**Kick-off: six-legged walking robot**

University labs and serious hobbyists ask us for a six-legged walking robot on which to try out gaits and carry small sensors. They will program it themselves, so they need a sturdy machine with open electronics. We expect to sell 400 a year, fully built.

**What it must do**
- Carry 0.5 kg on its back, fixed with M3 screws, also when the load sits at the front end.
- Weigh no more than 3 kg with its battery.
- Stand and walk inside a 600 x 600 mm square.
- Lift each foot at least 20 mm in a step and keep 60 mm free under the body.
- Walk for 0.8 hours on a charge. The battery must come out without tools.
- Report position, load and temperature from every joint.
- Have one switch on the robot that cuts power to all drives.
- Let the control electronics run from a bench supply while the drives stay dead.

**What it must fit**
- Customers have their own 2.4 GHz radio modules: two rows of ten pins at 2 mm pitch, rows 22 mm apart, 3.3 V. The robot must take one.

**Where it works**
- Indoors, on dry, level, smooth floors that call for grip. No water or dust protection is needed.

**Cost and means**
- Works cost: 1,200 euros each at 400 a year.
- We are a sheet-metal shop with a small electronics bench. Tooling money is 20,000 euros for the whole product.
- Two assemblers will build it, so allow one person-day per robot.

Tell me early if any target conflicts with the cost.

# The design

## What the feet ask of the joints

I plan for 2.37 kg with battery, which is 2.87 kg or 28 N with the payload. Walking on alternate tripods, one middle leg stands alone on its side. As a round structural load I give it half the weight, 14 N.

A wide stance puts that foot 132 mm from the hip axis and 80 mm from the lift axis. At the brief's limit of 3.5 kg loaded, half the weight is 17 N, and 17 N x 80 mm = 1.4 N·m. The drive must hold that briefly.

The AX-12A bus servo stalls at 1.5 N·m at 12 V, weighs 54.6 g and reports position, load and temperature. At the pack's 11.1 V it stalls at about 1.4 N·m, which leaves no margin at 3.5 kg. The robot must therefore stay near its planned weight, which asks for 14 N x 80 mm = 1.1 N·m. Plain hobby servos report nothing, so they are out. For smooth continuous work I allow a fifth of stall, 0.3 N·m.

The wide stance is therefore only for short spells. For walking, the feet come in to 92 mm from the hips and the body rises 16 mm:

- **Lift:** the lone foot carries 125/317 of the weight, 11 N. At the end of a 30 mm half-stride it is 45 mm from the lift axis: 0.50 N·m, less about 0.1 for the leg's own weight, gives 0.4 N·m.
- **Knee:** with the payload at the front, a corner foot drawn inward carries about 12 N at 44 mm: 0.53 N·m.
- **Swing:** this axis is vertical and carries no weight on a level floor, only inertia and scrub.

Both peaks exceed 0.3 N·m. They last for part of a step, and I estimate at most 0.26 N·m RMS. That needs a temperature test.

## Main choices

| Question | Taken | Alternative | Why it loses |
|---|---|---|---|
| Joints per leg | three | two | In a 60 mm stride a corner foot's reach runs from 74 to 115 mm; with fixed reach it would scrub 41 mm |
| Holding a joint | fork on both sides of the servo | arm on the horn alone | 14 N x 132 mm = 1.85 N·m would tilt one plastic output bearing |
| Frame | laser-cut, bent aluminium | moulded brackets and plates | Seven larger moulds would get under 3,000 euros each |
| Servo wiring | ten branches, two servos at most | one three-servo chain per leg | Three stalled servos take 4.5 A through 3 A plugs |
| Battery | between two plates | on the deck | In a row, 138 mm of pack, 61 mm of controller and 40 mm of power board need 239 mm; the deck is 226 mm long |

## Legs from one sheet thickness

The leg is 52 mm from hip to lift axis, 64.5 mm out and 14.5 mm down to the knee, and 133 mm from knee to foot. Corner hips point out at 45°.

Every fork is 41 mm inside. At the hip, the 1.85 N·m becomes a pair of forces 43 mm apart, 43 N each. One ear is screwed to the horn. The other turns on an acetal bushing in a nylon-lined bore.

That pair bends the bracket's web. At the outer screw line the moment is 43 N x 13.5 mm = 580 N·mm. With the screw and pin holes taken out, 19.8 mm of 2 mm sheet remains: 580 / (19.8 x 2²/6) = 44 MPa. Sheet of 1 mm would see about 176 MPa, close to the yield of 5052-H32 and with nothing left for a stumble. So all sheet is 2 mm, from one stock and with one bend radius.

The coxa is one bracket used twice, crossed and back to back. Two spring pins locate each pair of webs, and four M2 screws clamp them. The tibia is two identical flat trusses on the knee servo's flanges, held apart by a spacer and the foot web. No leg part is handed.

## A body around servos and battery

The hip servos sit between two plates 40 mm apart. They measure 38 mm over their raised pads, so each pad clears its plate by 1 mm, and 4 mm spacers fill the gap at the flanges. The lobes end 26 mm short of the hip axes, clear of the swinging forks.

The pack slides in at the rear over a 6 mm rubber sill and drops 4 mm on to its pad. A tab bent up from the bottom plate stops it in front, through a second rubber. Two hook-and-loop straps hold it down.

## Power from pack to servos

All servos stalled draw 18 x 1.5 = 27 A. The pack feeds a 30 A fuse, a 30 A switch and then the hub, which stands on the front of the battery stop. The trunk to the hub is screwed into a 32 A terminal on the power board. A trunk plug of the pack's type would, when loose, fit the pack's own plug, and joining those two would bypass fuse and switch. Wire ends in ferrules (not in the model yet) give the pack's plug nothing to mate with, so the pack plugs in only ahead of the fuse. The terminal isn't keyed: a red and a black wire show the poles, with marks on the board still to be added to the model, and the assembler checks them with a meter before the battery goes in.

The controller gets its own fused feed through a diode. A bench supply on its terminal therefore can't reach the servos. The customer's radio plugs into two socket strips on it.

Leads loop freely outside the forks. A tie holds each lift lead to its coxa, clips guide the leads in the body, and rubber trim covers the deck edges that they cross.

## Pieces and processes

| Pieces | Material | Process | What it asks of the shape |
|---|---|---|---|
| Two plates, coxa brackets, femur caps and forks, tibia sides, foot webs | aluminium 5052-H32, 2 mm | laser, brake where bent, tumble, black anodise | one inner radius of 2 mm; relief where a bend ends inside an outline |
| Body posts, tibia spacers | aluminium 6061-T6 | turned, tapped, anodised | 6 mm round, M3 in both ends |
| Board posts | brass C360 | turned, tapped through | 8 mm long |
| Hip spacers, pivot bushings | acetal | injection moulded | simple parting; draft on the spacer |
| Pivot washers | PA6 | injection moulded | crush ribs take up the laser's scatter |
| Feet | natural rubber | compression moulded | pocket open at one end |
| Battery pad and buffers | EPDM | die cut | flat, rounded corners |
| Three boards | FR4 | etched, placed, soldered | plugs within reach |

Moulding pays for the small parts: 7,200 washers, 7,200 bushings, 4,800 hip spacers and 2,400 feet a year. Four small moulds at up to 4,500 euros each leave 2,000 euros for the rubber dies. Servos, connectors, battery, switch, fuse and fasteners are bought.

## Building it, and taking a leg off

1. Fit hub, rubbers, hip servos and posts to the bottom plate.
2. Fit the boards to the top plate and close the body.
3. Build the legs on the bench and slide each fork over its hip servo from outside.
4. Plug in and tie the leads, screw the trunk into its terminal and check its poles, then load the battery.

To remove a leg, undo four horn screws and one pivot screw, draw the bushing, unplug the lead to the lift servo and cut its tie. The body stays closed.

## Check against the brief

| Target | Verdict |
|---|---|
| 0.5 kg payload, M3 | Drive torque met for short spells: joint peaks of 0.4 and 0.53 N·m walking, and 1.1 N·m in the wide stance, against about 1.4 N·m stall at 11.1 V. Three M3 holes are free at the front, but nuts under them have only 3 mm above the hub, beside the controller's wires. The fit of the nuts and continuous heating are to be tested |
| 3 kg | Met by estimate: 2.37 kg |
| 600 x 600 mm | Met: about 510 mm wide and 530 mm long in the walking stance, 530 mm wide in the wide one |
| 20 mm step, 60 mm clearance | Met: 25 mm step; about 70 mm under the hanging leads in the low stance |
| 0.8 h | To be tested: 4.5 Ah / 5 A = 0.9 h at the upper end of my current estimate, but 0.72 h if a fifth of the charge is kept back to spare the pack. If walking draws over 4.5 A, a larger pack is needed |
| Battery without tools | Met: straps and plug open by hand |
| Joint reports | Met by the servos |
| One switch for all drives | Met: all ten branches lie behind it, 27 A at most through 30 A |
| Bench supply, drives dead | Met by the feed diode |
| Radio module | Fit met: two strips of ten at 2 mm pitch, 22 mm apart, on 3.3 V |
| Indoor, dry; grip | Met for an unsealed machine; grip of the rubber feet to be tested |
| 1,200 euros; 20,000 euros tooling | Not costed, so a conflict with the cost isn't ruled out: at 67 euros each, the 18 servos alone would take all 1,200. I need their quote first. One sheet stock, repeated brackets and only small moulds serve both targets |
| One person-day | To be tested: 288 M2 and 56 M3 screws are the main burden |

I accept these weak spots:

- The servos have no brakes, so the body sinks when the switch is off.
- Each pivot has 0.3 mm of play on diameter; at the hip this gives about 1 mm at the foot (0.3 x 132 / 43).
- The horn has no locating spigot, so the last degree of each zero is trimmed in software.

design.py (build123d, millimetres) builds the pieces and their assembly, and ends with product, the parts list, where each made piece names the folder of its shop programs. Its other words: bodies: what moves as one, the first standing still; joins: how the copies of a body hold; joints: a tree, each at 0 in the pose drawn; flexible: thin and springy; cables: drawn only; order: each copy with the way it comes from, and how far; show: about six seconds of the product at work; carries: the load of its use; yearly: how many are made in a year; spec: the ratings, loads, sizes and flows of such a product; drives: what moves each axis; tools: tool points with their payload; balances: it walks, flies, swims or balances. Part 1 of 2:

FILE: design.py
"""Six-legged walking robot: 18 bus servos on a frame of black anodised aluminium sheet."""
import math
from collections import defaultdict

from build123d import *


# ---- Skeleton. The robot faces -x; its left legs stand at -y.
HIP_X, HIP_Y, HIP_MID_Y = 120, 60, 100
COXA = 52
FEMUR_RUN, FEMUR_DROP = 64.5, 14.5
TIBIA, TIBIA_ANGLE = 133, 46
HIP_HEIGHT = 106
SWING_RANGE, LIFT_RANGE, KNEE_RANGE = (-75, 75), (-100, 100), (-100, 67)
HIPS = {"LF": (-HIP_X, -HIP_Y, -135), "LM": (0, -HIP_MID_Y, -90), "LR": (HIP_X, -HIP_Y, -45),
        "RF": (-HIP_X, HIP_Y, 135), "RM": (0, HIP_MID_Y, 90), "RR": (HIP_X, HIP_Y, 45)}
# Tripod step: swing, the foot's reach from the hip, and its height above the floor.
POSE = {"LF": (22, 125, 0), "LM": (-3, 128, 27), "LR": (-11, 133, 0),
        "RF": (-23, 128, 26), "RM": (-1, 132, 0), "RR": (24, 136, 29)}
# For long walks and with a load, the feet are drawn in and the body is raised, which spares the lift servos.
STRIDE_REACH, STRIDE, STEP_HEIGHT, BODY_RISE = 92, 30, 25, 16

# ---- Sheet
SHEET, BEND_R = 2, 2
M2_CLEAR, M3_CLEAR = 2.4, 3.4  # ISO 273 medium
M2_CLOSE = 2.2  # ISO 273 fine, where the screws carry a joint's torque

# ---- Servo (Dynamixel AX-12A): output along z, tail toward +x
SERVO_HEAD, SERVO_TAIL, SERVO_HALF, CORE_HALF = 11.5, 38.5, 16, 13
RAIL_FROM, RAIL_TO, RAIL_DEPTH, SEAM_Z = 2.5, 34.5, 5, 8
FLANGE_X, FLANGE_Y, TAIL_HOLE = (6.5, 14.5, 22.5, 30.5), 13.5, (36, 8)
NUT_SEAT, NUT_FLATS, NUT_POCKET = 14, 4, 1.7  # ISO 4032 M2
CASE_SCREWS, LAMP_X = ((-8, 9.5, 16), (28.5, 6.5, 19)), -9.3
PAD_HALF, PAD_END, PAD_R, PAD_Z = 10, 32.5, 2, 19
HORN_D, HORN_PCD, HORN_FACE, HORN_THICK = 22, 16, 20.5, 4.3
SHAFT_D, SHAFT_END = 8, 9
SPIGOT_Z, PIVOT_THREAD = 19.5, 7.5
SOCKET_X, SOCKET_Y = 19, 4.8
LABEL_X, LABEL_SEAT = 21, (8, 18, 0.2)
TAIL_LEAD_IN, ZERO_MARK = 0.8, 0.8

# ---- Forks and pivots
FORK_HALF, FORK_WIDTH = HORN_FACE, 24
FORK_BORE = 9.5  # takes the pivot washer's collar
COXA_WEB = COXA / 2 - SHEET
CAP_WEB, CAP_FROM, SEAT_HALF, PAD_GAP = 41, 18.5, 17, 0.3
CAP_PLAY = 0.4  # over the servo, for the brake's scatter; the screws close it
CAP_HALF = SERVO_HALF + CAP_PLAY / 2
DOWEL_D, DOWEL_AT = 2, 8  # ISO 8752 spring pins, at two opposite corners of each pair of webs
KNEE_WEB, KNEE_EAR_R = FEMUR_RUN - CAP_WEB - 2 * SHEET, 12
BUSH_D, BUSH_BORE, BUSH_LENGTH, BUSH_FLANGE_D, BUSH_FLANGE = 7.7, 3.2, 3.4, 11, 1.5
BUSH_SINK_D, BUSH_SINK = 6, 0.9  # seat of the ISO 7380 M3 head
WASHER_D, WASHER_BORE, WASHER_THICK, COLLAR_D = 13, 8, 0.7, FORK_BORE + 0.05
RIBS, RIB_R, RIB_CRUSH = 6, 0.4, 0.2  # on the collar; they still grip where the laser cuts a bore large

# ---- Tibia: x outward, y up, the knee at the origin and the foot below it
SEAT_FROM, SEAT_TO = 10.5, 40
TRUSS_NODE, SPACER_AT = (48, -49), (42, -49)
UPPER_WINDOW = ((17, -43.5), (38.5, -21), (41.5, -45))
LOWER_WINDOW = ((17, -49.5), (39.5, -53.5), (21, -89), (10.5, -89))
SHIN_LEAN, SHIN_END, SHIN_KNEE, SHIN_TIP_WIDTH = 10, 18, 96, 10
WEB_EAR, WEB_EAR_DEPTH, WEB_SCREWS, WEB_SCREW_IN = (23, 45), (11.5, 18), (30, 39), 8.3
WEB_SLOTS, WEB_SLOT = (26, 35), (14, 3)
WEB_RELIEF = 2  # a notch beside each bend
TONGUE_WIDTH, TONGUE_TIP, TONGUE_END, BARB_WIDTH, BARB_AT = 4.6, 3.8, 2.5, 5.4, 6
FOOT_D, FOOT_LENGTH = 8, 8
FOOT_SQUEEZE = 0.25  # on each side of the tongue

# ---- Body
PLATE_GAP, PLATE_END, WAIST, LOBE_HALF, LOBE_END = 40, 103, 44, 18, 26
HIP_SPACER = PLATE_GAP / 2 - SERVO_HALF
SLOT_AT, SLOT = (60, 16), (30, 14)
WINDOW_Y, WINDOW_WIDTHS = (23, 44), (28, 16)
CENTRE_HOLE, SMALL_HOLE, SMALL_HOLE_AT, SMALL_SLOT, SMALL_SLOT_X = 9, 6, (-28, 7), (18, 5), -15
END_HOLE_X, END_HOLE_PITCH = 87, 12
POST_D, BOARD_POST = 6, 8
POST_AT, POST_THREAD = (72, 36), 7
BATTERY, STRAP_X, STRAP_WIDTH, STRAP_THICK = (138, 42, 27), 56, 20, 1.2
BATTERY_PAD, PAD_TAIL, PAD_CORNER = (86, 40, 2), (136, 18), 4
BUFFER, BATTERY_PLAY = (32, 18, 6), 1  # one on the stop in front of the pack, one as a sill behind it
STOP_X, STOP_HEIGHT, STOP_RELIEF = -BATTERY[0] / 2 - BUFFER[2], 36, 2  # a tab bent up from the bottom plate

# ---- Boards, and where the parts that take a plug or a hand stand on them: x, y, turn
PCB, PCB_HOLE, PCB_CORNER = 1.6, 3.2, 2
CONTROLLER, CONTROLLER_HOLES = (61, 61), [(x, y) for x in (-21, 21) for y in (-26.5, 26.5)]
RADIO_AT, RADIO_ROWS = (17.5, -10), 22
CONTROLLER_PARTS = {"J1": ("Terminal", -24.5, -15, 180), "J2": ("Bus socket", -14, -15, 90),
                    "J3": ("Bus socket", -6.5, -15, 90), "J4": ("Bus socket", 1, -15, 90),
                    "J5": ("Radio socket", RADIO_AT[0] - RADIO_ROWS / 2, RADIO_AT[1], -90),
                    "J6": ("Radio socket", RADIO_AT[0] + RADIO_ROWS / 2, RADIO_AT[1], 90)}
POWER_X, POWER = 71, (40, 56)
POWER_HOLES = [(-13, -5), *[(END_HOLE_X - POWER_X, s * END_HOLE_PITCH) for s in (-1, 1)]]
INLET_AT, OUTLET_AT = (5, 0, -90), (4.5, 20, 180)
POWER_PARTS = {"J1": ("Battery header", *INLET_AT), "H4": ("Header tabs", *INLET_AT), "F1": ("Fuse holder", -8, -21, 0), "SW1": ("Switch", -12, 13, 90),
               "J2": ("Bus socket", 6, -21, 90), "J3": ("Trunk terminal", *OUTLET_AT)}
# The hub stands on the front of the battery's stop, with its sockets toward the body's open end: x to the robot's left, y up.
HUB, HUB_EAR, HUB_HOLES = (46, 34), (9, 18), [(0, -12), (0, 12)]
HUB_COLUMN, HUB_PITCH, TRUNK_AT = 10.5, 6.5, (-27, -8.5)
HUB_ROWS = ("F swing", "F lift", "R lift", "M swing", "M lift")
HUB_PORTS = {side + port: (x, row * HUB_PITCH, 0) for side, x in (("L", HUB_COLUMN), ("R", -HUB_COLUMN)) for row, port in enumerate(HUB_ROWS, -2)}
HUB_PORTS["link"] = (0, 0, 90)
HUB_PARTS = {"J1": ("Trunk wires", *TRUNK_AT, -90), **{f"J{n}": ("Bus socket", *place) for n, place in enumerate(HUB_PORTS.values(), 2)}}
PIN_PLAY, PIN_LENGTH = 0.2, 3.2
TAB_THICK, TAB_WIDTH = 0.4, 1.5  # AMASS XT60PW: flat mounting tabs, along the header, in plated slots
PINS = {"Terminal": (1.2, [(-2.54, 0), (2.54, 0)]),  # Phoenix MKDS
        "Bus socket": (0.7, [(-2.5, 0), (0, 0), (2.5, 0)]),  # Molex SPOX 5267-03A
        "Radio socket": (0.6, [(2 * k - 9, 0) for k in range(10)]),  # XBee, 2 mm pitch
        "Trunk terminal": (1.2, [(-3.81, 0), (3.81, 0)]),  # Phoenix MKDS 5
        "Battery header": (2.5, [(-3.6, 0), (3.6, 0)]),  # AMASS XT60PW
        "Header tabs": (TAB_THICK, [(-6.75, 6), (6.75, 6)]),
        "Trunk wires": (2.2, [(-3, 0), (3, 0)]),  # 14 AWG
        "Fuse holder": (1.6, [(x, y) for x in (4.96, -4.96) for y in (-1.7, 1.7)]),  # for an ISO 8820-3 mini blade
        "Switch": (2.5, [(-5, 0), (5, 0)])}
PLUG, PLUG_KEY, PLUG_DEPTH = (8.4, 3.6, 8), (3, 0.8), 5  # Molex SPOX 5264-03
CONTACT_GRIP = 0.04  # sockets are this much tighter than their plugs
BUS_SOCKET, TERMINAL, RADIO_SOCKET = (9.9, 4.9, 5.9), (10.2, 9.8, 13.8), (20.4, 2, 4.3)
TERMINAL_ENTRY, RADIO_STAND = 4, 1.5
TRUNK_TERMINAL = (15.2, 12.7, 18)  # screwed, as a loose trunk plug could be joined to the pack's, past fuse and switch
SWITCH, SWITCH_BEZEL = (26, 12, 10), (28, 14, 2)
HEADER, HEADER_KEY, HEADER_BACK = (15.5, 8.2), 2.4, 3  # AMASS XT60
INLET_FRONT = 16.4  # from the pins to where the plug stops: XT60PW-M
PLUG_NOSE, PLUG_GRIP = (13.4, 6.2, 7.5), 8  # AMASS XT60
FUSE_HOLDER, BLADE, BLADE_PITCH, BLADE_SEAT = (16, 6.7, 7.4), (2.8, 0.8, 7.5), 8.1, 7  # ISO 8820-3 mini blade

# ---- Leads, and what holds and guards them
BUS_LEAD, THIN_WIRE = 2.4, 1.6
MAIN_WIRE, PACK_WIRE = 2.6, 3.5  # 14 AWG, with a thin wall and in silicone
TIE, TIE_HEAD, TIE_X = (2.5, 1), (4.5, 4.5, 3.5), 17
CLIP, CLIP_WALL, CLIP_AT, CLIP_PITCH = (10, 12), 1, (38, 33), 2.8
GUARD, GUARD_WALL, WAIST_GUARD_X = (10, 3), 1, 56

BASE = (Align.CENTER, Align.CENTER, Align.MIN)
HANG = (Align.CENTER, Align.CENTER, Align.MAX)
FLIP = Rot(180, 0, 0)
CAP_HOLES = [(x, s * FLANGE_Y) for x in FLANGE_X[2:] for s in (1, -1)]
TIBIA_HOLES = [(x, s * FLANGE_Y) for x in FLANGE_X[1::2] for s in (1, -1)]
TAIL_HOLES = [(TAIL_HOLE[0], s * TAIL_HOLE[1]) for s in (1, -1)]
HIP_HOLES = CAP_HOLES[2:] + TAIL_HOLES
HORN_HOLES = [(HORN_PCD / 2, 0), (0, HORN_PCD / 2), (-HORN_PCD / 2, 0), (0, -HORN_PCD / 2)]
DOWELS = [(DOWEL_AT, DOWEL_AT), (-DOWEL_AT, -DOWEL_AT)]
POSTS = [(sx * POST_AT[0], sy * POST_AT[1]) for sx in (-1, 1) for sy in (-1, 1)]
SEAT = Rot(0, 0, TIBIA_ANGLE - 90)
SHIN = Pos(0, -TIBIA) * Rot(0, 0, -SHIN_LEAN)
SERVO_SOCKETS = [Pos(SOCKET_X, y, PLUG_DEPTH + 1 - PAD_Z) * FLIP * Rot(0, 0, 90) for y in (SOCKET_Y, -SOCKET_Y)]
INLET_MOUTH = Pos(0, INLET_FRONT, HEADER[1] / 2) * Rot(-90, 0, 180)
HIP_SEATS = {leg: Pos(x, y) * Rot(0, 0, turn + 180) for leg, (x, y, turn) in HIPS.items()}


def at(frame, *point):
    """Where a point of that frame lies."""
    return (frame * Pos(*point)).position


def along(frame, *way):
    """Where a direction of that frame points."""
    return (at(frame, *way) - frame.position).normalized()


# ---- Sketches
def rounded(corners):
    """A polygon of (x, y, corner radius)."""
    area = sum(a[0] * b[1] - b[0] * a[1] for a, b in zip(corners, corners[1:] + corners[:1]))
    with BuildSketch() as outline:
        Polygon(*[c[:2] for c in corners[::1 if area > 0 else -1]], align=None)
        for x, y, radius in corners:
            if radius:
                fillet(outline.vertices().sort_by_distance((x, y, 0))[0], radius)
    return outline.sketch


def both_sides(corners):
    """The corners, then their mirror images about x."""
    return corners + [(x, -y, r) for x, y, r in corners[::-1]]


def left_and_right(corners):
    """The corners, then their mirror images about y."""
    return corners + [(-x, y, r) for x, y, r in corners[::-1]]


def hub_holes():
    """The horn's four holes round the pivot bore; both ears and the web have them."""
    with BuildSketch() as holes:
        Circle(FORK_BORE / 2)
        with Locations(*HORN_HOLES):
            Circle(M2_CLOSE / 2)
    return holes.sketch


def pad_notch():
    """The notch that locates a plate on the servo's raised pad."""
    return rounded(both_sides([(0, PAD_HALF + PAD_GAP, 0), (PAD_END + PAD_GAP, PAD_HALF + PAD_GAP, PAD_R)]))


def bend_section(web, half):
    """The two bends of a U whose web's inner face lies at x = web, with the ears' inner faces at z = +-half."""
    with BuildSketch(Plane.XZ) as bends:
        with Locations((web - BEND_R, half - BEND_R)):
            Circle(BEND_R + SHEET)
            Circle(BEND_R, mode=Mode.SUBTRACT)
            Rectangle(2 * half, 2 * half, align=Align.MIN, mode=Mode.INTERSECT)
        mirror(about=Plane.XZ)
    return bends.sketch


def web_plane(web):
    return Plane((web + SHEET, 0, 0), x_dir=(0, 0, 1), z_dir=(-1, 0, 0))


def fork_web(half=FORK_HALF, width=FORK_WIDTH, y=0, diagonal=1):
    with BuildSketch() as web:
        with Locations((0, y)):
            Rectangle(2 * (half - BEND_R), width)
            add(hub_holes(), mode=Mode.SUBTRACT)
            with Locations(*[(u, diagonal * v) for u, v in DOWELS]):
                Circle(DOWEL_D / 2, mode=Mode.SUBTRACT)
    return web.sketch


def coxa_ear():
    with BuildSketch() as ear:
        Circle(FORK_WIDTH / 2)
        Rectangle(COXA_WEB - BEND_R, FORK_WIDTH, align=(Align.MIN, Align.CENTER))
        add(hub_holes(), mode=Mode.SUBTRACT)
    return ear.sketch


def knee_ear():
    """Cranked: the web stands FEMUR_DROP to one side of the knee axis."""
    root, near, far = KNEE_WEB - BEND_R, FORK_WIDTH / 2 - FEMUR_DROP, -FORK_WIDTH / 2 - FEMUR_DROP
    tangent = (-KNEE_EAR_R * math.sin(math.radians(45)),) * 2
    with BuildSketch() as ear:
        add(rounded([(root, near, 0), (0, near, 0), tangent + (0,), (sum(tangent) - far, far, 10), (root, far, 0)]))
        Circle(KNEE_EAR_R)
        fillet(ear.vertices().sort_by_distance((KNEE_EAR_R, near, 0))[0], 2)
        add(hub_holes(), mode=Mode.SUBTRACT)
    return ear.sketch


def cap_ear():
    with BuildSketch() as ear:
        add(rounded(both_sides([(CAP_FROM, SEAT_HALF, 3), (CAP_WEB - BEND_R, SEAT_HALF, 0)])))
        add(pad_notch(), mode=Mode.SUBTRACT)
        fillet(ear.vertices().group_by(Axis.X)[0].sort_by_distance((CAP_FROM, 0, 0))[:2], 1)
        with Locations(*CAP_HOLES):
            Circle(M2_CLEAR / 2, mode=Mode.SUBTRACT)
    return ear.sketch


def foot_ear():
    root, face = -SHEET / 2 - BEND_R, SHEET / 2
    with BuildSketch() as ear:
        add(rounded([(root, WEB_EAR[0], 0), (face - WEB_EAR_DEPTH[0], WEB_EAR[0], 2),
                     (face - WEB_EAR_DEPTH[1], WEB_EAR[1], 2), (root, WEB_EAR[1], 0)]))
        with Locations(*[(-WEB_SCREW_IN, y) for y in WEB_SCREWS]):
            Circle(M2_CLEAR / 2, mode=Mode.SUBTRACT)
    return ear.sketch


def tongue(inset=0):
    """One side of the barbed tongue, from its root to its tip."""
    corners = [(TONGUE_WIDTH, FOOT_LENGTH, 0), (TONGUE_WIDTH, BARB_AT, 0), (BARB_WIDTH, BARB_AT, 0), (TONGUE_TIP, TONGUE_END, 1.5)]
    return [(width / 2 - inset, y, radius) for width, y, radius in corners]


def foot_shield():
    """The shield-shaped web, with the tongue that carries the rubber foot."""
    flat, shoulder = SERVO_HALF - SHEET - BEND_R, WEB_EAR[0] - WEB_RELIEF
    half = [(flat, WEB_EAR[1], 0), (flat, WEB_EAR[0], 0), (flat - 1, WEB_EAR[0], 0.9), (flat - 1, shoulder, 0.9),
            (SERVO_HALF - 0.5, shoulder, 1), (SERVO_HALF - 0.5, SHIN_END - 1, 5), (FOOT_D / 2, FOOT_LENGTH, 0), *tongue()]
    with BuildSketch() as web:
        add(rounded(left_and_right(half)))
        with Locations(*[(0, y) for y in WEB_SLOTS]):
            SlotOverall(*WEB_SLOT, mode=Mode.SUBTRACT)
    return web.sketch


def tibia_outline():
    inner = -SHEET / 2
    corner = lambda frame, x, y, radius: (*tuple(at(frame, x, y))[:2], radius)
    with BuildSketch() as side:
        add(rounded([corner(SEAT, SEAT_FROM, SEAT_HALF, 3), corner(SEAT, SEAT_TO, SEAT_HALF, 8), (*TRUSS_NODE, 8),
                     corner(SHIN, inner + SHIN_TIP_WIDTH, SHIN_END, 4), corner(SHIN, inner, SHIN_END, 4),
                     corner(SHIN, inner, SHIN_KNEE, 12), corner(SEAT, SEAT_FROM + 8, -SEAT_HALF, 0),
                     corner(SEAT, SEAT_FROM, -SEAT_HALF, 3)]))
        for window in (UPPER_WINDOW, LOWER_WINDOW):
            add(rounded([(x, y, 1.5) for x, y in window]), mode=Mode.SUBTRACT)
        with Locations(SEAT):
            add(pad_notch(), mode=Mode.SUBTRACT)
        fillet([side.vertices().sort_by_distance(at(SEAT, SEAT_FROM, y))[0] for y in (-PAD_HALF, PAD_HALF)], 1)
        with Locations(*[at(SEAT, x, y) for x, y in TIBIA_HOLES], *[at(SHIN, WEB_SCREW_IN, y) for y in WEB_SCREWS]):
            Circle(M2_CLEAR / 2, mode=Mode.SUBTRACT)
        with Locations(SPACER_AT):
            Circle(M3_CLEAR / 2, mode=Mode.SUBTRACT)
    return side.sketch


def plate_outline():
    """What the two body plates share: six lobes, and the holes for servos and posts."""
    outer, inner = (at(HIP_SEATS["RR"], LOBE_END, y) for y in (-LOBE_HALF, LOBE_HALF))
    quarter = [(LOBE_HALF, HIP_MID_Y - LOBE_END, 3), (LOBE_HALF, WAIST, 18), (outer.X - outer.Y + WAIST, WAIST, 15),
               (outer.X, outer.Y, 3), (inner.X, inner.Y, 3), (PLATE_END, inner.Y - inner.X + PLATE_END, 15)]
    with BuildSketch() as plate:
        add(rounded(left_and_right(both_sides(quarter))))
        with Locations(*[at(seat, x, y) for seat in HIP_SEATS.values() for x, y in HIP_HOLES]):
            Circle(M2_CLEAR / 2, mode=Mode.SUBTRACT)
        with Locations(*POSTS):
            Circle(M3_CLEAR / 2, mode=Mode.SUBTRACT)
    return plate.sketch


def top_outline():
    window = rounded([(s * w / 2, y, 6) for s in (1, -1) for w, y in list(zip(WINDOW_WIDTHS, WINDOW_Y))[::s]])
    deck = [(x, k * END_HOLE_PITCH) for x in (-END_HOLE_X, END_HOLE_X) for k in (-1, 0, 1)]
    with BuildSketch() as plate:
        add(plate_outline())
        with GridLocations(2 * SLOT_AT[0], 2 * SLOT_AT[1], 2, 2):
            RectangleRounded(*SLOT, 2, mode=Mode.SUBTRACT)
        with PolarLocations(0, 2):
            add(window, mode=Mode.SUBTRACT)
        Circle(CENTRE_HOLE / 2, mode=Mode.SUBTRACT)
        with Locations(*[(SMALL_HOLE_AT[0], s * SMALL_HOLE_AT[1]) for s in (1, -1)]):
            Circle(SMALL_HOLE / 2, mode=Mode.SUBTRACT)
        with Locations((SMALL_SLOT_X, 0)):
            SlotOverall(*SMALL_SLOT, rotation=90, mode=Mode.SUBTRACT)
        with Locations(*deck, *CONTROLLER_HOLES, at(Pos(POWER_X, 0), *POWER_HOLES[0])):
            Circle(M3_CLEAR / 2, mode=Mode.SUBTRACT)
    return plate.sketch


def bottom_outline():
    """With slots for the straps, and the gap that the battery's stop leaves when it is bent up."""
    root, side = STOP_X + BEND_R, BUFFER[0] / 2 + STOP_RELIEF
    with BuildSketch() as plate:
        add(plate_outline())
        with GridLocations(2 * STRAP_X, 2 * SLOT_AT[1], 2, 2):
            RectangleRounded(STRAP_WIDTH + 2, SLOT[1], 2, mode=Mode.SUBTRACT)
        with Locations((root, 0)):
            Rectangle(PLATE_END, 2 * side, align=(Align.MAX, Align.CENTER), mode=Mode.SUBTRACT)
            with GridLocations(0, BUFFER[0] + STOP_RELIEF, 1, 2):
                SlotOverall(2 * STOP_RELIEF, STOP_RELIEF, mode=Mode.SUBTRACT)
        fillet([plate.vertices().sort_by_distance((-PLATE_END, s * side, 0))[0] for s in (1, -1)], 2)
    return plate.sketch


def stop_outline():
    """The battery's stop above its bend, with the holes for the hub's posts; y is the height over the body's middle."""
    with BuildSketch() as stop:
        add(rounded(left_and_right([(BUFFER[0] / 2, BEND_R - PLATE_GAP / 2, 0), (BUFFER[0] / 2, STOP_HEIGHT - PLATE_GAP / 2, 4)])))
        with Locations(*HUB_HOLES):
            Circle(M3_CLEAR / 2, mode=Mode.SUBTRACT)
    return stop.sketch


def facing_front(x, z):
    """A plane across the body that looks to the front, with its y up."""
    return Plane((x, 0, z), x_dir=(0, -1, 0), z_dir=(-1, 0, 0))


def buffer_corners():
    return left_and_right(both_sides([(BUFFER[0] / 2, -BUFFER[1] / 2, PAD_CORNER)]))


def pad_corners():
    (wide_x, wide_y), (tail_x, tail_y) = [(x / 2, y / 2) for x, y in (BATTERY_PAD[:2], PAD_TAIL)]
    return left_and_right(both_sides([(wide_x, -wide_y, PAD_CORNER), (wide_x, -tail_y, PAD_CORNER), (tail_x, -tail_y, PAD_CORNER)]))


def plug_section(tight=0):
    """A bus plug, with the rib that keys it."""
    with BuildSketch() as section:
        Rectangle(PLUG[0] - tight, PLUG[1] - tight)
        with Locations((0, PLUG[1] / 2)):
            Rectangle(PLUG_KEY[0], 2 * PLUG_KEY[1])
    return section.sketch


def pin_section(kind, tight=0):
    with BuildSketch() as pins:
        with Locations(*PINS[kind][1]):
            if kind == "Header tabs":
                SlotOverall(TAB_WIDTH - tight, TAB_THICK - tight, rotation=90)
            else:
                Circle((PINS[kind][0] - tight) / 2)
    return pins.sketch


def board_outline(size, holes, parts, ear=None):
    with BuildSketch() as board:
        Rectangle(*size)
        if ear:
            with Locations((0, (ear[1] - size[1]) / 2)):
                Rectangle(size[0] + 2 * ear[0], ear[1])
        fillet(board.vertices(), PCB_CORNER)
        with Locations(*holes):
            Circle(PCB_HOLE / 2, mode=Mode.SUBTRACT)
        for kind, x, y, turn in parts.values():
            add(Pos(x, y) * Rot(0, 0, turn) * pin_section(kind, -PIN_PLAY), mode=Mode.SUBTRACT)
    return board.sketch


# ---- Sheet pieces
def make_top_plate():
    with BuildPart() as plate:
        extrude(top_outline(), SHEET)
    return plate.part


def make_bottom_plate():
    with BuildPart() as plate:
        extrude(bottom_outline(), SHEET)
        with BuildSketch(Plane.XZ):
            with Locations((STOP_X + BEND_R, SHEET + BEND_R)):
                Circle(BEND_R + SHEET)
                Circle(BEND_R, mode=Mode.SUBTRACT)
                Rectangle(BEND_R + SHEET, BEND_R + SHEET, align=Align.MAX, mode=Mode.INTERSECT)
        extrude(amount=BUFFER[0] / 2, both=True)
        extrude(facing_front(STOP_X, SHEET + PLATE_GAP / 2) * stop_outline(), SHEET)
    return plate.part


def make_tibia_side():
    with BuildPart() as side:
        extrude(tibia_outline(), SHEET)
    return side.part


def make_coxa_bracket():
    with BuildPart() as bracket:
        extrude(Plane.XY.offset(FORK_HALF) * coxa_ear(), SHEET)
        mirror(about=Plane.XY)
        extrude(bend_section(COXA_WEB, FORK_HALF), FORK_WIDTH / 2, both=True)
        extrude(web_plane(COXA_WEB) * fork_web(), SHEET)
    return bracket.part


def make_femur_cap():
    with BuildPart() as cap:
        extrude(Plane.XY.offset(CAP_HALF) * cap_ear(), SHEET)
        mirror(about=Plane.XY)
        extrude(bend_section(CAP_WEB, CAP_HALF), SEAT_HALF, both=True)
        extrude(web_plane(CAP_WEB) * fork_web(CAP_HALF, 2 * SEAT_HALF, diagonal=-1), SHEET)
    return cap.part


def make_femur_fork():
    with BuildPart() as fork:
        extrude(Plane.XY.offset(FORK_HALF) * knee_ear(), SHEET)
        mirror(about=Plane.XY)
        extrude(Pos(0, -FEMUR_DROP) * bend_section(KNEE_WEB, FORK_HALF), FORK_WIDTH / 2, both=True)
        extrude(web_plane(KNEE_WEB) * fork_web(y=-FEMUR_DROP), SHEET)
    return fork.part


def make_foot_web():
    with BuildPart() as web:
        extrude(Plane.XY.offset(SERVO_HALF - SHEET) * foot_ear(), SHEET)
        mirror(about=Plane.XY)
        extrude(Pos(0, sum(WEB_EAR) / 2) * bend_section(-SHEET / 2, SERVO_HALF - SHEET), (WEB_EAR[1] - WEB_EAR[0]) / 2, both=True)
        extrude(web_plane(-SHEET / 2) * foot_shield(), SHEET)
    return web.part


def make_battery_pad():
    with BuildPart() as pad:
        extrude(rounded(pad_corners()), BATTERY_PAD[2])
    return pad.part


def make_battery_buffer():
    with BuildPart() as buffer:
        extrude(rounded(buffer_corners()), BUFFER[2])
    return buffer.part


# ---- Turned pieces
def post(length, thread):
    """A round post with an M3 thread in each end."""
    with BuildPart() as bar:
        Cylinder(POST_D / 2, length, align=BASE)
        chamfer(bar.edges().filter_by(GeomType.CIRCLE), 0.3)
        with Locations(Pos(0, 0, length), FLIP):
            if 2 * thread < length:
                Cylinder(2.5 / 2, thread + 2.5, align=HANG, mode=Mode.SUBTRACT)
            Cylinder(3 / 2, thread, align=HANG, mode=Mode.SUBTRACT)
    return bar.part


def make_body_post():
    return post(PLATE_GAP, POST_THREAD)


def make_tibia_spacer():
    return post(2 * SERVO_HALF, POST_THREAD)


def make_board_post():
    return post(BOARD_POST, BOARD_POST)


# ---- Moulded pieces
def make_hip_spacer():
    with BuildPart() as spacer:
        with BuildSketch() as outline:
            add(rounded(both_sides([(LOBE_END + 0.5, SEAT_HALF, 2), (SERVO_TAIL + 1, SEAT_HALF, 6)])))
            add(pad_notch(), mode=Mode.SUBTRACT)
            fillet(outline.vertices().group_by(Axis.X)[0].sort_by_distance((LOBE_END, 0, 0))[:2], 1)
        extrude(amount=HIP_SPACER)
        draft(spacer.faces().filter_by(Axis.Z, reverse=True), Plane.XY, 1)
        with Locations(*HIP_HOLES):
            Cone(M2_CLEAR / 2, M2_CLEAR / 2 + 0.05, HIP_SPACER, align=BASE, mode=Mode.SUBTRACT)
    return spacer.part


def make_pivot_bushing():
    with BuildPart() as bushing:
        Cylinder(BUSH_D / 2, BUSH_LENGTH, align=BASE)
        chamfer(bushing.edges().sort_by(Axis.Z)[0], 0.4)
        with Locations((0, 0, BUSH_LENGTH)):
            Cylinder(BUSH_FLANGE_D / 2, BUSH_FLANGE, align=BASE)
        fillet(bushing.edges().sort_by(Axis.Z)[-1], 0.5)
        with Locations((0, 0, BUSH_LENGTH + BUSH_FLANGE)):
            CounterBoreHole(BUSH_BORE / 2, BUSH_SINK_D / 2, BUSH_SINK)
    return bushing.part


def make_pivot_washer():
    """Its ribbed collar is pressed into the fork's far ear from inside, and lines the bore in which the bushing runs."""
    tip = COLLAR_D / 2 - 0.3
    with BuildPart() as washer:
        with BuildSketch():
            Circle(COLLAR_D / 2)
            with PolarLocations(FORK_BORE / 2 + RIB_CRUSH - RIB_R, RIBS):
                Circle(RIB_R)
        extrude(amount=-SHEET)
        Cone(tip, tip + SHEET, SHEET, align=HANG, mode=Mode.INTERSECT)  # lead-in
        Cylinder(WASHER_D / 2, WASHER_THICK, align=BASE)
        chamfer(washer.edges().sort_by(Axis.Z)[-1], 0.3)
        Hole(WASHER_BORE / 2)
    return washer.part


def make_foot():
    """A round-nosed rubber cap, tip at the origin, stretched over the web's tongue and caught behind its barbs."""
    with BuildPart() as foot:
        with BuildSketch(Plane.XZ) as section:
            Rectangle(FOOT_D / 2, FOOT_LENGTH, align=Align.MIN)
            fillet(section.vertices().sort_by_distance((FOOT_D, 0, 0))[0], FOOT_D / 2 - 0.001)
        revolve(axis=Axis.Z)
        extrude(Plane.YZ * rounded(left_and_right(tongue(FOOT_SQUEEZE))), SHEET / 2 - FOOT_SQUEEZE, both=True, mode=Mode.SUBTRACT)
    return foot.part


# ---- Boards
def make_controller_board():
    with BuildPart() as board:
        extrude(board_outline(CONTROLLER, CONTROLLER_HOLES, CONTROLLER_PARTS), PCB)
    return board.part


def make_power_board():
    with BuildPart() as board:
        extrude(board_outline(POWER, POWER_HOLES, POWER_PARTS), PCB)
    return board.part


def make_hub_board():
    with BuildPart() as board:
        extrude(board_outline(HUB, HUB_HOLES, HUB_PARTS, HUB_EAR), PCB)
    return board.part


# ---- Bought pieces
def nut_pocket(x, y):
    """The pocket under a flange hole; its x points out through the opening."""
    return Pos(x, y) * Rot(0, 0, 0 if (x, y) in TAIL_HOLES else math.copysign(90, y))


def make_servo_case():
    core = rounded(both_sides([(-SERVO_HEAD, CORE_HALF, 5), (SERVO_TAIL, CORE_HALF, 2)]))
    seam = rounded(both_sides([(0.3 - SERVO_HEAD, CORE_HALF - 0.3, 4.7), (SERVO_TAIL - 0.3, CORE_HALF - 0.3, 1.7)]))
    rails = rounded(both_sides([(RAIL_FROM, SERVO_HALF, 1), (RAIL_TO, SERVO_HALF, 1)]))
    flange_holes = [(x, s * FLANGE_Y) for x in FLANGE_X for s in (1, -1)]
    with BuildPart() as case:
        # three shells, with a rail of nut pockets along each edge
        extrude(core, SERVO_HALF)
        extrude(Plane.XY.offset(SEAM_Z) * core, 0.4, mode=Mode.SUBTRACT)
        extrude(Plane.XY.offset(SEAM_Z) * seam, 0.4)
        extrude(Plane.XY.offset(SERVO_HALF) * rails, -RAIL_DEPTH)
        with BuildSketch(Plane.XY.offset(NUT_SEAT)):
            with Locations(*[nut_pocket(x, y) for x, y in flange_holes + TAIL_HOLES]):
                RegularPolygon(NUT_FLATS / 2, 6, major_radius=False)
                Rectangle(NUT_FLATS, NUT_FLATS, align=(Align.MIN, Align.CENTER))
        extrude(amount=-NUT_POCKET, mode=Mode.SUBTRACT)
        with Locations(*[(x, y, SERVO_HALF) for x, y in flange_holes + TAIL_HOLES]):
            Cylinder(1.1, RAIL_DEPTH, align=HANG, mode=Mode.SUBTRACT)
        with BuildSketch(Plane.XZ):
            with Locations((SERVO_TAIL, SERVO_HALF)):
                RegularPolygon(TAIL_LEAD_IN, 4)
        extrude(amount=CORE_HALF, both=True, mode=Mode.SUBTRACT)
        mirror(about=Plane.XY)
        # horn side: raised pad with the label's seat, the zero mark, and the output's plain bearing
        with BuildSketch(Plane.XY.offset(SERVO_HALF)):
            add(rounded(both_sides([(7, PAD_HALF, 0), (PAD_END, PAD_HALF, PAD_R)])))
            Circle(HORN_D / 2 + 1.5, mode=Mode.SUBTRACT)
        extrude(amount=PAD_Z - SERVO_HALF)
        with Locations((LABEL_X, 0, PAD_Z)):
            Box(*LABEL_SEAT, align=HANG, mode=Mode.SUBTRACT)
        with Locations((-SERVO_HEAD, 0, SERVO_HALF)):
            Box(ZERO_MARK, ZERO_MARK, HORN_THICK, align=HANG, mode=Mode.SUBTRACT)
        with Locations((0, 0, SHAFT_END)):
            Cylinder(SHAFT_D / 2 + 0.05, SERVO_HALF, align=BASE, mode=Mode.SUBTRACT)
        # far side: raised pad, pivot spigot, two bus sockets, case screws and lamp
        extrude(Plane.XY.offset(-PAD_Z) * rounded(both_sides([(-7, PAD_HALF, 7), (PAD_END, PAD_HALF, PAD_R)])), PAD_Z - SERVO_HALF)
        with Locations((0, 0, -SPIGOT_Z)):
            Cylinder(BUSH_D / 2, SPIGOT_Z - PAD_Z, align=BASE)
            Cylinder(3 / 2, PIVOT_THREAD, align=BASE, mode=Mode.SUBTRACT)
        for socket in SERVO_SOCKETS:
            extrude(socket * plug_section(CONTACT_GRIP), PLUG[2], mode=Mode.SUBTRACT)
        with Locations(*[(x, s * y, -z) for x, y, z in CASE_SCREWS for s in (1, -1)]):
            Cylinder(2, 1.2, align=BASE, mode=Mode.SUBTRACT)
            Cone(1.3, 1.7, 1.2, align=BASE)
            Box(0.5, 2, 0.7, align=BASE, mode=Mode.SUBTRACT)
            Box(2, 0.5, 0.7, align=BASE, mode=Mode.SUBTRACT)
        with Locations((LAMP_X, 0, -SERVO_HALF)):
            Box(2, 5, 0.6, align=HANG)
    return case.part


def make_servo_horn():
    with BuildPart() as horn:
        with Locations((0, 0, HORN_FACE)):
            Cylinder(HORN_D / 2, HORN_THICK, align=HANG)
            chamfer(horn.edges().sort_by(Axis.Z)[-1], 0.5)
            Cylinder(SHAFT_D / 2, HORN_FACE - SHAFT_END, align=HANG)
            # the centre screw, sunk in the horn
            Cylinder(3.3, 2, align=HANG, mode=Mode.SUBTRACT)
            Cone(2.7, 2.2, 2, align=HANG)
            Box(0.8, 3, 1.2, align=HANG, mode=Mode.SUBTRACT)
            Box(3, 0.8, 1.2, align=HANG, mode=Mode.SUBTRACT)
        # the zero mark faces the fork's web, and meets the case's mark at the servo's centre
        with Locations((HORN_D / 2, 0, HORN_FACE)):
            Box(ZERO_MARK, ZERO_MARK, HORN_THICK, align=HANG, mode=Mode.SUBTRACT)
        with Locations(*HORN_HOLES):
            Hole(2 / 2)
    return horn.part


def make_cap_screw(length):
    """ISO 4762 M2."""
    with BuildPart() as screw:
        Cylinder(3.8 / 2, 2, align=BASE)
        Cylinder(2 / 2, length, align=HANG)
        with BuildSketch(Plane.XY.offset(2)):
            RegularPolygon(1.5 / 2, 6, major_radius=False)
        extrude(amount=-1.1, mode=Mode.SUBTRACT)
    return screw.part


def make_button_screw(length):
    """ISO 7380 M3."""
    with BuildPart() as screw:
        with BuildSketch(Plane.XZ):
            with BuildLine():
                Polyline((1.2, 1.65), (0, 1.65), (0, -length), (1.5, -length), (1.5, 0), (2.85, 0), (2.85, 0.25))
                RadiusArc((2.85, 0.25), (1.2, 1.65), -3)
            make_face()
        revolve(axis=Axis.Z)
        with BuildSketch(Plane.XY.offset(1.65)):
            RegularPolygon(2 / 2, 6, major_radius=False)
        extrude(amount=-1.1, mode=Mode.SUBTRACT)
    return screw.part


def make_nut():
    """ISO 4032 M2."""
    with BuildPart() as nut:
        with BuildSketch():
            RegularPolygon(NUT_FLATS / 2, 6, major_radius=False)
            Circle(2 / 2, mode=Mode.SUBTRACT)
        extrude(amount=1.6)
    return nut.part


def make_spring_pin():
    """ISO 8752, as it sits in its hole, with the slit shut."""
    with BuildPart() as pin:
        Cylinder(DOWEL_D / 2, 2 * SHEET, align=HANG)
        chamfer(pin.edges().filter_by(GeomType.CIRCLE), 0.3)
        Hole(DOWEL_D / 2 - 0.4)
    return pin.part


def make_bus_plug():
    with BuildPart() as plug:
        extrude(plug_section(), PLUG[2])
        with Locations(*[(x, y, PLUG[2]) for x, y in PINS["Bus socket"][1]]):
            Box(1.9, 2.2, 0.5, align=HANG, mode=Mode.SUBTRACT)
    return plug.part


def make_bus_socket():
    with BuildPart() as socket:
        Box(*BUS_SOCKET, align=BASE)
        extrude(Plane.XY.offset(BUS_SOCKET[2]) * plug_section(CONTACT_GRIP), -PLUG_DEPTH, mode=Mode.SUBTRACT)
        extrude(pin_section("Bus socket"), -PIN_LENGTH)
    return socket.part


def terminal_block(kind, size):
    """Wires enter from -y."""
    with BuildPart() as terminal:
        Box(*size, align=BASE)
        chamfer(terminal.edges().filter_by(Axis.X).group_by(Axis.Z)[-1], 2)
        with Locations(*PINS[kind][1]):
            with Locations((0, 0, size[2])):
                Cylinder(1.9, 1.5, align=HANG, mode=Mode.SUBTRACT)
                Box(3, 0.7, 2.2, align=HANG, mode=Mode.SUBTRACT)
            with Locations((0, -size[1] / 2, TERMINAL_ENTRY)):
                Box(3.2, 6, 3.4, mode=Mode.SUBTRACT)
        extrude(pin_section(kind), -PIN_LENGTH)
    return terminal.part


def make_terminal():
    return terminal_block("Terminal", TERMINAL)


def make_trunk_terminal():
    return terminal_block("Trunk terminal", TRUNK_TERMINAL)


def make_radio_socket():
    with BuildPart() as socket:
        Box(*RADIO_SOCKET, align=BASE)
        extrude(Plane.XY.offset(RADIO_SOCKET[2]) * pin_section("Radio socket", CONTACT_GRIP), -3, mode=Mode.SUBTRACT)
        extrude(pin_section("Radio socket"), -PIN_LENGTH)
    return socket.part


def make_radio():
    """XBee outline, 24.4 x 27.6, with its shield can."""
    with BuildPart() as radio:
        with BuildSketch(Plane.XY.offset(RADIO_STAND)) as outline:
            with Locations((0, 2)):
                Rectangle(24.4, 27.6)
            chamfer(outline.vertices().group_by(Axis.Y)[-1], 6)
        extrude(amount=1)
        with Locations((0, -1, RADIO_STAND + 1)):
            Box(17, 17, 2.2, align=BASE)
        for x in (-RADIO_ROWS / 2, RADIO_ROWS / 2):
            with Locations((x, 0)):
                Box(RADIO_SOCKET[1], RADIO_SOCKET[0] - 1, RADIO_STAND, align=BASE)
            extrude(Pos(x, 0) * Rot(0, 0, 90) * pin_section("Radio socket"), -2.8)
    return radio.part


def keyed_section(size, tight=0):
    """An XT60 plug or header, keyed by two cut corners on the side of its minus pole."""
    with BuildSketch() as section:
        Rectangle(size[0] - tight, size[1] - tight)
        chamfer(section.vertices().group_by(Axis.X)[-1], HEADER_KEY)
    return section.sketch


def header_body(mouth):
    """Lies on the board and faces +y; two bent legs carry the current, two tabs the plug's force."""
    leg, pins = PINS["Battery header"]
    with BuildPart() as body:
        extrude(mouth * keyed_section(HEADER), HEADER_BACK - mouth.position.Y)
        with Locations(*[(x, -leg / 2 - 0.1, HEADER[1] / 2) for x, _ in pins]):
            Box(leg + 0.2, HEADER_BACK + leg, leg, align=(Align.CENTER, Align.MIN, Align.CENTER))
        for kind in ("Battery header", "Header tabs"):
            extrude(Plane.XY.offset(-PIN_LENGTH) * pin_section(kind), PIN_LENGTH + HEADER[1] / 2)
    return body.part


def plug_grip():
    """The back of a plug, with its two solder cups."""
    with BuildPart() as grip:
        extrude(keyed_section(HEADER), PLUG_GRIP)
        with Locations(*[(x, y, PLUG_GRIP) for x, y in PINS["Battery header"][1]]):
            Cylinder(2, 1, align=HANG, mode=Mode.SUBTRACT)
    return grip.part


def make_battery_header():
    with BuildPart() as header:
        add(header_body(INLET_MOUTH))
        extrude(INLET_MOUTH * keyed_section(PLUG_NOSE, CONTACT_GRIP), -PLUG_NOSE[2] - 0.3, mode=Mode.SUBTRACT)
    return header.part


def make_battery_plug():
    with BuildPart() as plug:
        add(plug_grip())
        extrude(keyed_section(PLUG_NOSE), -PLUG_NOSE[2])
    return plug.part


def make_fuse_holder():
    with BuildPart() as holder:
        Box(*FUSE_HOLDER, align=BASE)
        with Locations((0, 0, FUSE_HOLDER[2])), GridLocations(BLADE_PITCH, 0, 2, 1):
            Box(BLADE[0] + 0.4, BLADE[1] - CONTACT_GRIP, BLADE_SEAT, align=HANG, mode=Mode.SUBTRACT)
        extrude(pin_section("Fuse holder"), -PIN_LENGTH)
    return holder.part


def make_fuse():
    with BuildPart() as fuse:
        Box(10.9, 3, 7, align=BASE)
        with Locations((0, 0, 7)):
            Box(11.2, 3.8, 1.8, align=BASE)
        with GridLocations(BLADE_PITCH, 0, 2, 1):
            Box(*BLADE, align=HANG)
    return fuse.part


def make_switch():
    with BuildPart() as switch:
        Box(*SWITCH, align=BASE)
        with Locations((0, 0, SWITCH[2])):
            Box(*SWITCH_BEZEL, align=BASE)
        with BuildSketch(Plane.XZ):
            with Locations((0, SWITCH[2] + SWITCH_BEZEL[2])):
                Polygon((-11, 0), (11, 0), (11, 1), (0, 1.5), (-11, 3.5), align=None)
        extrude(amount=4.5, both=True)
        extrude(pin_section("Switch"), -PIN_LENGTH)
    return switch.part


def make_battery():
    with BuildPart() as battery:
        with BuildSketch(Plane.YZ):
            RectangleRounded(*BATTERY[1:], 3, align=(Align.CENTER, Align.MIN))
        extrude(amount=BATTERY[0] / 2, both=True)
    return battery.part


def make_strap():
    """Round the battery, and through two slots round the bottom plate's middle bar."""
    half = [(SLOT_AT[1] - SLOT[1] / 2 + 3, -SHEET, 3), (BATTERY[1] / 2, BATTERY_PAD[2] - 1, 3), (BATTERY[1] / 2, BATTERY_PAD[2] + BATTERY[2], 3)]
    with BuildPart() as strap:
        with BuildSketch(Plane.YZ):
            loop = add(rounded(left_and_right(half)))
            offset(amount=STRAP_THICK)
            add(loop, mode=Mode.SUBTRACT)
        extrude(amount=STRAP_WIDTH / 2, both=True)
    return strap.part


def make_cable_tie():
    """Drawn tight round a fork's ear and the lead beside it; the ear's inner face lies at z = 0."""
    ear, reach = FORK_WIDTH / 2, FORK_WIDTH / 2 + BUS_LEAD
    with BuildPart() as tie:
        with BuildSketch(Plane.YZ):
            loop = add(rounded([(-ear, 0, 0), (-ear, -SHEET, 0), (reach, -BUS_LEAD - 0.1, 1.1), (reach, 0, 1.1)]))
            offset(amount=TIE[1])
            add(loop, mode=Mode.SUBTRACT)
        extrude(amount=TIE[0] / 2, both=True)
        with Locations((0, 0, -BUS_LEAD)):
            Box(*TIE_HEAD, align=HANG)
    return tie.part


def make_cable_clip():
    """A stick-on foot, and a springy arm that lies on up to three leads; they slip in from +y."""
    with BuildPart() as clip:
        with BuildSketch(Plane.YZ):
            RectangleRounded(CLIP[1], MAIN_WIRE + 2 * CLIP_WALL, 0.4, align=(Align.CENTER, Align.MIN))
            with Locations((CLIP_WALL, CLIP_WALL)):
                Rectangle(CLIP[1], MAIN_WIRE, align=(Align.CENTER, Align.MIN), mode=Mode.SUBTRACT)
            with Locations((CLIP[1] / 2 - CLIP_WALL, CLIP_WALL + MAIN_WIRE)):
                Circle(0.8)
        extrude(amount=CLIP[0] / 2, both=True)
    return clip.part


def make_edge_guard():
    """A U of rubber; the plate's edge lies along y at the origin, with the plate toward -x."""
    with BuildPart() as guard:
        with BuildSketch(Plane.XZ):
            add(rounded(both_sides([(-GUARD[1], SHEET / 2 + GUARD_WALL, 0.5), (GUARD_WALL, SHEET / 2 + GUARD_WALL, 1.5)])))
            Rectangle(2 * GUARD[1], SHEET, align=(Align.MAX, Align.CENTER), mode=Mode.SUBTRACT)
        extrude(amount=GUARD[0] / 2, both=True)
    return guard.part


# ---- Where everything stands
def solve_leg(reach, height):
    """Lift and knee angles that put the foot so far from the hip axis and so high above the floor."""
    ball = at(Rot(0, 0, 90 - TIBIA_ANGLE) * SHIN, 0, FOOT_D / 2)
    femur, shin = math.hypot(FEMUR_RUN, FEMUR_DROP), ball.length
    x, z = reach - COXA, height + FOOT_D / 2 - HIP_HEIGHT
    bend = -math.acos((x * x + z * z - femur ** 2 - shin ** 2) / (2 * femur * shin))
    line = math.atan2(z, x) - math.atan2(shin * math.sin(bend), femur + shin * math.cos(bend))
    crank = math.atan2(FEMUR_DROP, FEMUR_RUN)
    return math.degrees(line + crank), math.degrees(bend - crank - math.atan2(ball.Y, ball.X))


ANGLES = {leg: (swing, *solve_leg(reach, height)) for leg, (swing, reach, height) in POSE.items()}
BODY = Pos(0, 0, HIP_HEIGHT)


def link_frames(leg):
    """Coxa, femur and tibia: the origin on the link's own axis, x outward, z up."""
    swing, lift, knee = ANGLES[leg]
    coxa = BODY * HIP_SEATS[leg] * Rot(0, 0, 180 + swing)
    femur = coxa * Pos(COXA, 0, 0) * Rot(0, -lift, 0)
    return coxa, femur, femur * Pos(FEMUR_RUN, 0, -FEMUR_DROP) * Rot(0, -knee, 0)


places, bodies, place_of = defaultdict(list), defaultdict(list, body=[]), {}
joins, joints, drives, cables = [], [], [], []


def put(piece, body, place):
    """Stands a copy of the piece there, and gives its name."""
    places[piece].append(place)
    name = f"{piece}-{len(places[piece])}"
    bodies[body].append(name)
    place_of[name] = place
    return name


def step(copies, frame=BODY, way=(0, 0, 1), travel=20):
    return {"put": copies, "from": along(frame, *way), "travel": travel}


def fasten(piece, body, face, holes, travel=15):
    """The step that puts one copy at each hole of a face, from its +z side."""
    return step([put(piece, body, face * Pos(*hole)) for hole in holes], face, travel=travel)


def lead(d, finish, *through):
    """A cable through (body, frame, point, direction)."""
    cables.append({"d": d, "finish": finish, "through": [[body, at(frame, *point), along(frame, *way)] for body, frame, point, way in through]})


def flanges(servo):
    """The two flange faces, z outward; the hole patterns are the same on both."""
    return [servo * side * Pos(0, 0, SERVO_HALF) for side in (Pos(), FLIP)]


def add_servo(name, servo, case_body, horn_body, horn_frame, holes):
    """A servo with nuts in the pockets that are used. Gives its case, and the steps."""
    case, horn = put("Servo case", case_body, servo), put("Servo horn", horn_body, horn_frame)
    # At 12 V: 1.5 N m stalled, and a fifth of that for smooth running without a break.
    drives.append({"joint": name, "by": [case, horn], "rated": 0.3, "peak": 1.5, "speed": 354, "brake": False})
    pockets = defaultdict(list)
    for face in flanges(servo):
        for x, y in holes:
            nut = face * nut_pocket(x, y) * Pos(0, 0, NUT_SEAT - SERVO_HALF) * FLIP
            pockets[tuple(round(v, 6) for v in along(nut, 1, 0, 0))].append(put("Nut M2", case_body, nut))
    return case, [{"put": [case, horn]}] + [step(nuts, way=way, travel=8) for way, nuts in pockets.items()]


def pivot_washer(fork, body, horn_frame):
    """The step that presses a washer into the fork's far ear."""
    pressed = fasten("Pivot washer", body, horn_frame * Pos(0, 0, -FORK_HALF), [(0, 0)], 5)
    joins.append([*pressed["put"], fork, "press"])
    return pressed


def close_joint(servo, case_body, horn_frame, horn_body):
    """Four screws into the horn; bushing and screw on the far side."""
    spigot = servo * FLIP * Pos(0, 0, SPIGOT_Z)
    return [fasten("Screw M2x6", horn_body, horn_frame * Pos(0, 0, HORN_FACE + SHEET), HORN_HOLES),
            fasten("Pivot bushing", case_body, spigot, [(0, 0)], 8),
            fasten("Screw M3x10", case_body, spigot * Pos(0, 0, BUSH_LENGTH + BUSH_FLANGE - BUSH_SINK), [(0, 0)])]


def bolt_webs(body, first, second, face):
    """Two webs back to back: pins into the first, the second onto the pins, then screws and nuts. face is the inner side of the second."""
    pins = fasten("Spring pin", body, face, [(x, -y) for x, y in DOWELS], 5)
    joins.extend([pin, web, "press"] for pin in pins["put"] for web in (first, second))
    return [{"put": [first]}, pins, step([second], face), fasten("Screw M2x6", body, face, HORN_HOLES, 10),
            fasten("Nut M2", body, face * FLIP * Pos(0, 0, 2 * SHEET), HORN_HOLES, 5)]


def plug_in(body, socket, seat):
    """A bus plug in a socket; gives its step and the frame in which the lead leaves it."""
    plug = put("Bus plug", body, seat)
    joins.append([plug, socket, "press"])  # held by its contact springs and a friction ramp, and pulled by hand
    return step([plug], seat, travel=7), seat * Pos(0, 0, PLUG[2])


def add_board(piece, base, holes, parts):
    """A board on its posts above a plate's face. Gives the steps, and its soldered parts by reference."""
    face, top = base * Pos(0, 0, BOARD_POST), base * Pos(0, 0, BOARD_POST + PCB)
    board = put(piece, "body", face)
    fitted = {ref: put(kind, "body", top * Pos(x, y) * Rot(0, 0, turn)) for ref, (kind, x, y, turn) in parts.items()
              if kind not in ("Header tabs", "Trunk wires")}
    joins.extend([part, board, "solder"] for part in fitted.values())
    return [{"group": piece, "steps": [{"put": [board]}, step(list(fitted.values()), base, travel=6)]},
            fasten("Board post", "body", base, holes), fasten("Screw M3x6", "body", base * FLIP * Pos(0, 0, SHEET), [(x, -y) for x, y in holes]),
            step([f"@{piece}"], base), fasten("Screw M3x5", "body", top, holes, 20)], fitted


def socket_seat(socket):
    return place_of[socket] * Pos(0, 0, BUS_SOCKET[2] - PLUG_DEPTH)

def add_leg(leg):
    """Gives the steps that mount the hip servo, build and hang the leg, and plug it in; and the mouths of the hip servo's plugs, and the way of the lift servo's lead."""
    coxa, femur, tibia = link_frames(leg)
    coxa_body, femur_body, tibia_body = (f"{leg} {link}" for link in ("coxa", "femur", "tibia"))
    hand = 1 if leg[0] == "L" else -1
    horn_forward, upright = Rot(90 * hand, 0, 0), Rot(90, 0, 0)
    hip_servo, lift_servo, knee_servo = BODY * HIP_SEATS[leg], femur * horn_forward, tibia * horn_forward
    lift_horn = coxa * Pos(COXA, 0, 0) * horn_forward * Rot(0, 0, 180)
    knee = femur * Pos(FEMUR_RUN, 0, -FEMUR_DROP)
    knee_horn = knee * horn_forward * Rot(0, 0, 180)
    for name, on, moves, frame, axis, (low, high), angle in zip(
            ("swing", "lift", "knee"), ("body", coxa_body, femur_body), (coxa_body, femur_body, tibia_body), (coxa, femur, tibia),
            ((0, 0, 1), (0, -1, 0), (0, -1, 0)), (SWING_RANGE, LIFT_RANGE, KNEE_RANGE), ANGLES[leg]):
        joints.append({"name": f"{leg} {name}", "type": "hinge", "on": on, "moves": moves, "at": frame.position,
                       "axis": along(frame, *axis), "range": [round(low - angle, 1), round(high - angle, 1)]})

    # hip servo, between its two spacers
    hip_case, servo_steps = add_servo(f"{leg} swing", hip_servo, "body", coxa_body, coxa, HIP_HOLES)
    top_face, bottom_face = flanges(hip_servo)
    hip_steps = [step([put("Hip spacer", "body", bottom_face)], travel=50), {"group": f"{leg} hip", "steps": servo_steps}, step([f"@{leg} hip"], travel=50),
                 fasten("Screw M2x10", "body", bottom_face * Pos(0, 0, HIP_SPACER + SHEET), HIP_HOLES), fasten("Hip spacer", "body", top_face, [(0, 0)], 8)]

    # coxa: two brackets, crossed
    hip_fork, lift_fork = put("Coxa bracket", coxa_body, coxa), put("Coxa bracket", coxa_body, lift_horn)
    coxa_steps = [*bolt_webs(coxa_body, hip_fork, lift_fork, coxa * Pos(COXA - COXA_WEB, 0, 0) * Rot(0, 90, 0)),
                  pivot_washer(hip_fork, coxa_body, coxa), pivot_washer(lift_fork, coxa_body, lift_horn)]

    # femur: cap and cranked fork on the lift servo's tail
    cap, knee_fork = put("Femur cap", femur_body, lift_servo), put("Femur fork", femur_body, knee * upright * Rot(0, 0, 180))
    frame_steps = [*bolt_webs(femur_body, cap, knee_fork, femur * Pos(FEMUR_RUN - KNEE_WEB, 0, 0) * Rot(0, 90, 0)),
                   pivot_washer(knee_fork, femur_body, knee_horn)]
    lift_case, femur_steps = add_servo(f"{leg} lift", lift_servo, femur_body, coxa_body, lift_horn, CAP_HOLES)
    femur_steps += [step([f"@{leg} femur frame"], femur, (1, 0, 0), 30),
                    *[fasten("Screw M2x6", femur_body, face * Pos(0, 0, CAP_PLAY / 2 + SHEET), CAP_HOLES) for face in flanges(lift_servo)]]

    # tibia, stacked: one truss side on the knee servo, spacer and foot web laid on that side, then the other side on all three
    truss = tibia * upright * SEAT.inverse()
    shin = truss * SHIN
    knee_case, tibia_steps = add_servo(f"{leg} knee", knee_servo, tibia_body, femur_body, knee_horn, TIBIA_HOLES)
    web, foot = put("Foot web", tibia_body, shin * Rot(0, 180, 0)), put("Foot", tibia_body, shin * Rot(-90, 0, 0))
    joins.append([foot, web, "press"])  # and caught behind the barbs
    for s, side in ((-1, FLIP), (1, Pos())):
        outside = side * Pos(0, 0, SERVO_HALF + SHEET)
        tibia_steps += [step([put("Tibia side", tibia_body, truss * Pos(0, 0, s * (SERVO_HALF + SHEET / 2) - SHEET / 2))], truss, (0, 0, s), 10),
                        fasten("Screw M2x6", tibia_body, truss * SEAT * outside, TIBIA_HOLES)]
        if s < 0:
            tibia_steps.append(step([put("Tibia spacer", tibia_body, truss * Pos(*SPACER_AT, -SERVO_HALF)), web], truss, travel=40))
        ear = shin * Pos(WEB_SCREW_IN, sum(WEB_SCREWS) / 2) * outside
        holes = [(0, y - sum(WEB_SCREWS) / 2) for y in WEB_SCREWS]
        tibia_steps += [fasten("Screw M3x6", tibia_body, truss * Pos(*SPACER_AT) * outside, [(0, 0)]), fasten("Screw M2x6", tibia_body, ear, holes),
                        fasten("Nut M2", tibia_body, ear * FLIP * Pos(0, 0, 2 * SHEET), holes, 5)]
    tibia_steps.append(step([foot], shin, (0, -1, 0), 10))

    leg_steps = [{"group": f"{leg} coxa", "steps": coxa_steps}, {"group": f"{leg} femur frame", "steps": frame_steps},
                 {"group": f"{leg} tibia", "steps": tibia_steps},
                 {"group": f"{leg} leg", "steps": femur_steps + [
                     step([f"@{leg} coxa"], coxa, (-1, 0, 0), 40), *close_joint(lift_servo, femur_body, lift_horn, coxa_body),
                     step([f"@{leg} tibia"], femur, (1, 0, 0), 40), *close_joint(knee_servo, tibia_body, knee_horn, femur_body)]},
                 step([f"@{leg} leg"], coxa, (1, 0, 0), 40), *close_joint(hip_servo, "body", coxa, coxa_body)]

    # bus leads: from under the hip to the lift servo, tied to the coxa on the way; lift servo to knee servo. Each joint has its own loop, outside its fork.
    tie = put("Cable tie", coxa_body, coxa * Pos(TIE_X, 0, -FORK_HALF) * Rot(0, 0, 90 - 90 * hand))
    joins.append([tie, hip_fork, "tie"])
    inner, outer = SERVO_SOCKETS[::hand]
    plugs = [plug_in(body, case, servo * seat) for body, case, servo, seat in (
        (femur_body, lift_case, lift_servo, outer), (femur_body, lift_case, lift_servo, inner), (tibia_body, knee_case, knee_servo, inner),
        *[("body", hip_case, hip_servo, seat) for seat in ((inner, outer) if leg[1] == "M" else (inner,))])]
    lift_in, lift_out, knee_in, *hip_mouths = (mouth for _, mouth in plugs)
    to_lift = [("body", hip_servo, (26, hand * 25, -20), (-0.3, -hand * 0.1, -1)), ("body", hip_servo, (14, hand * 12, -32), (-0.5, -hand, -0.1)),
               ("body", hip_servo, (4, -hand * 9, -33), (-1, -hand * 0.8, 0.25)),
               (coxa_body, coxa, (TIE_X, hand * (FORK_WIDTH + BUS_LEAD) / 2, -FORK_HALF - BUS_LEAD / 2), (1, 0, 0)),
               (coxa_body, coxa, (32, hand * 25, -20), (0.7, hand, 0.2)),
               (femur_body, femur, (SOCKET_X - 14, hand * 42, -SOCKET_Y - 4), (1, 0, 0.1)), (femur_body, lift_in, *ENTERS)]
    lead(BUS_LEAD, "black plastic", (femur_body, lift_out, *LEAVES),
         (femur_body, femur, (SOCKET_X + 9, hand * 30, SOCKET_Y), (1, 0, -0.1)),
         (femur_body, femur, (FEMUR_RUN - 4, hand * 31, -1), (1, 0, -0.3)),
         (tibia_body, tibia, (SOCKET_X - 6, hand * 30, SOCKET_Y + 7), (0.7, -hand * 0.1, -0.7)), (tibia_body, knee_in, *ENTERS))
    return hip_steps, leg_steps, [s for s, _ in plugs] + [{"put": [tie], "in_place": "tied"}], hip_mouths, to_lift


LEAVES, ENTERS = ((0, 0, 0), (0, 0, 1)), ((0, 0, 0), (0, 0, -1))
FLOOR, DECK = BODY * Pos(0, 0, -PLATE_GAP / 2), BODY * Pos(0, 0, PLATE_GAP / 2 + SHEET)
UNDERSIDE = FLOOR * FLIP * Pos(0, 0, SHEET)
legs = {leg: add_leg(leg) for leg in HIPS}

# bottom plate, with the hub, the battery's pad and buffers, clips, hip servos and posts
STOP = BODY * Location(facing_front(STOP_X - SHEET, 0))
hub_steps, hub = add_board("Hub board", STOP, HUB_HOLES, HUB_PARTS)
hub_plugs = {port: plug_in("body", hub[f"J{n}"], socket_seat(hub[f"J{n}"])) for n, port in enumerate(HUB_PORTS, 2)}
bottom, pad = put("Bottom plate", "body", FLOOR * Pos(0, 0, -SHEET)), put("Battery pad", "body", FLOOR)
buffer = put("Battery buffer", "body", STOP * FLIP * Pos(0, 0, SHEET))
sill = put("Battery buffer", "body", FLOOR * Pos((BATTERY[0] + BUFFER[0]) / 2 + BATTERY_PLAY, 0))
battery = put("Battery", "body", FLOOR * Pos(0, 0, BATTERY_PAD[2]))
straps = [put("Battery strap", "body", FLOOR * Pos(x, 0)) for x in (-STRAP_X, STRAP_X)]
clips = [put("Cable clip", "body", FLOOR * Pos(end * CLIP_AT[0], side * CLIP_AT[1]) * Rot(0, 0, 90 - 90 * side))
         for end, side in ((-1, -1), (-1, 1), (1, -1), (1, 1), (0, 1))]
joins += [[piece, bottom, "glue"] for piece in (pad, buffer, sill, *clips)]  # their own adhesive backs
joins += [[strap, battery, "tie"] for strap in straps]  # closed under the plate by hook and loop, and opened by hand
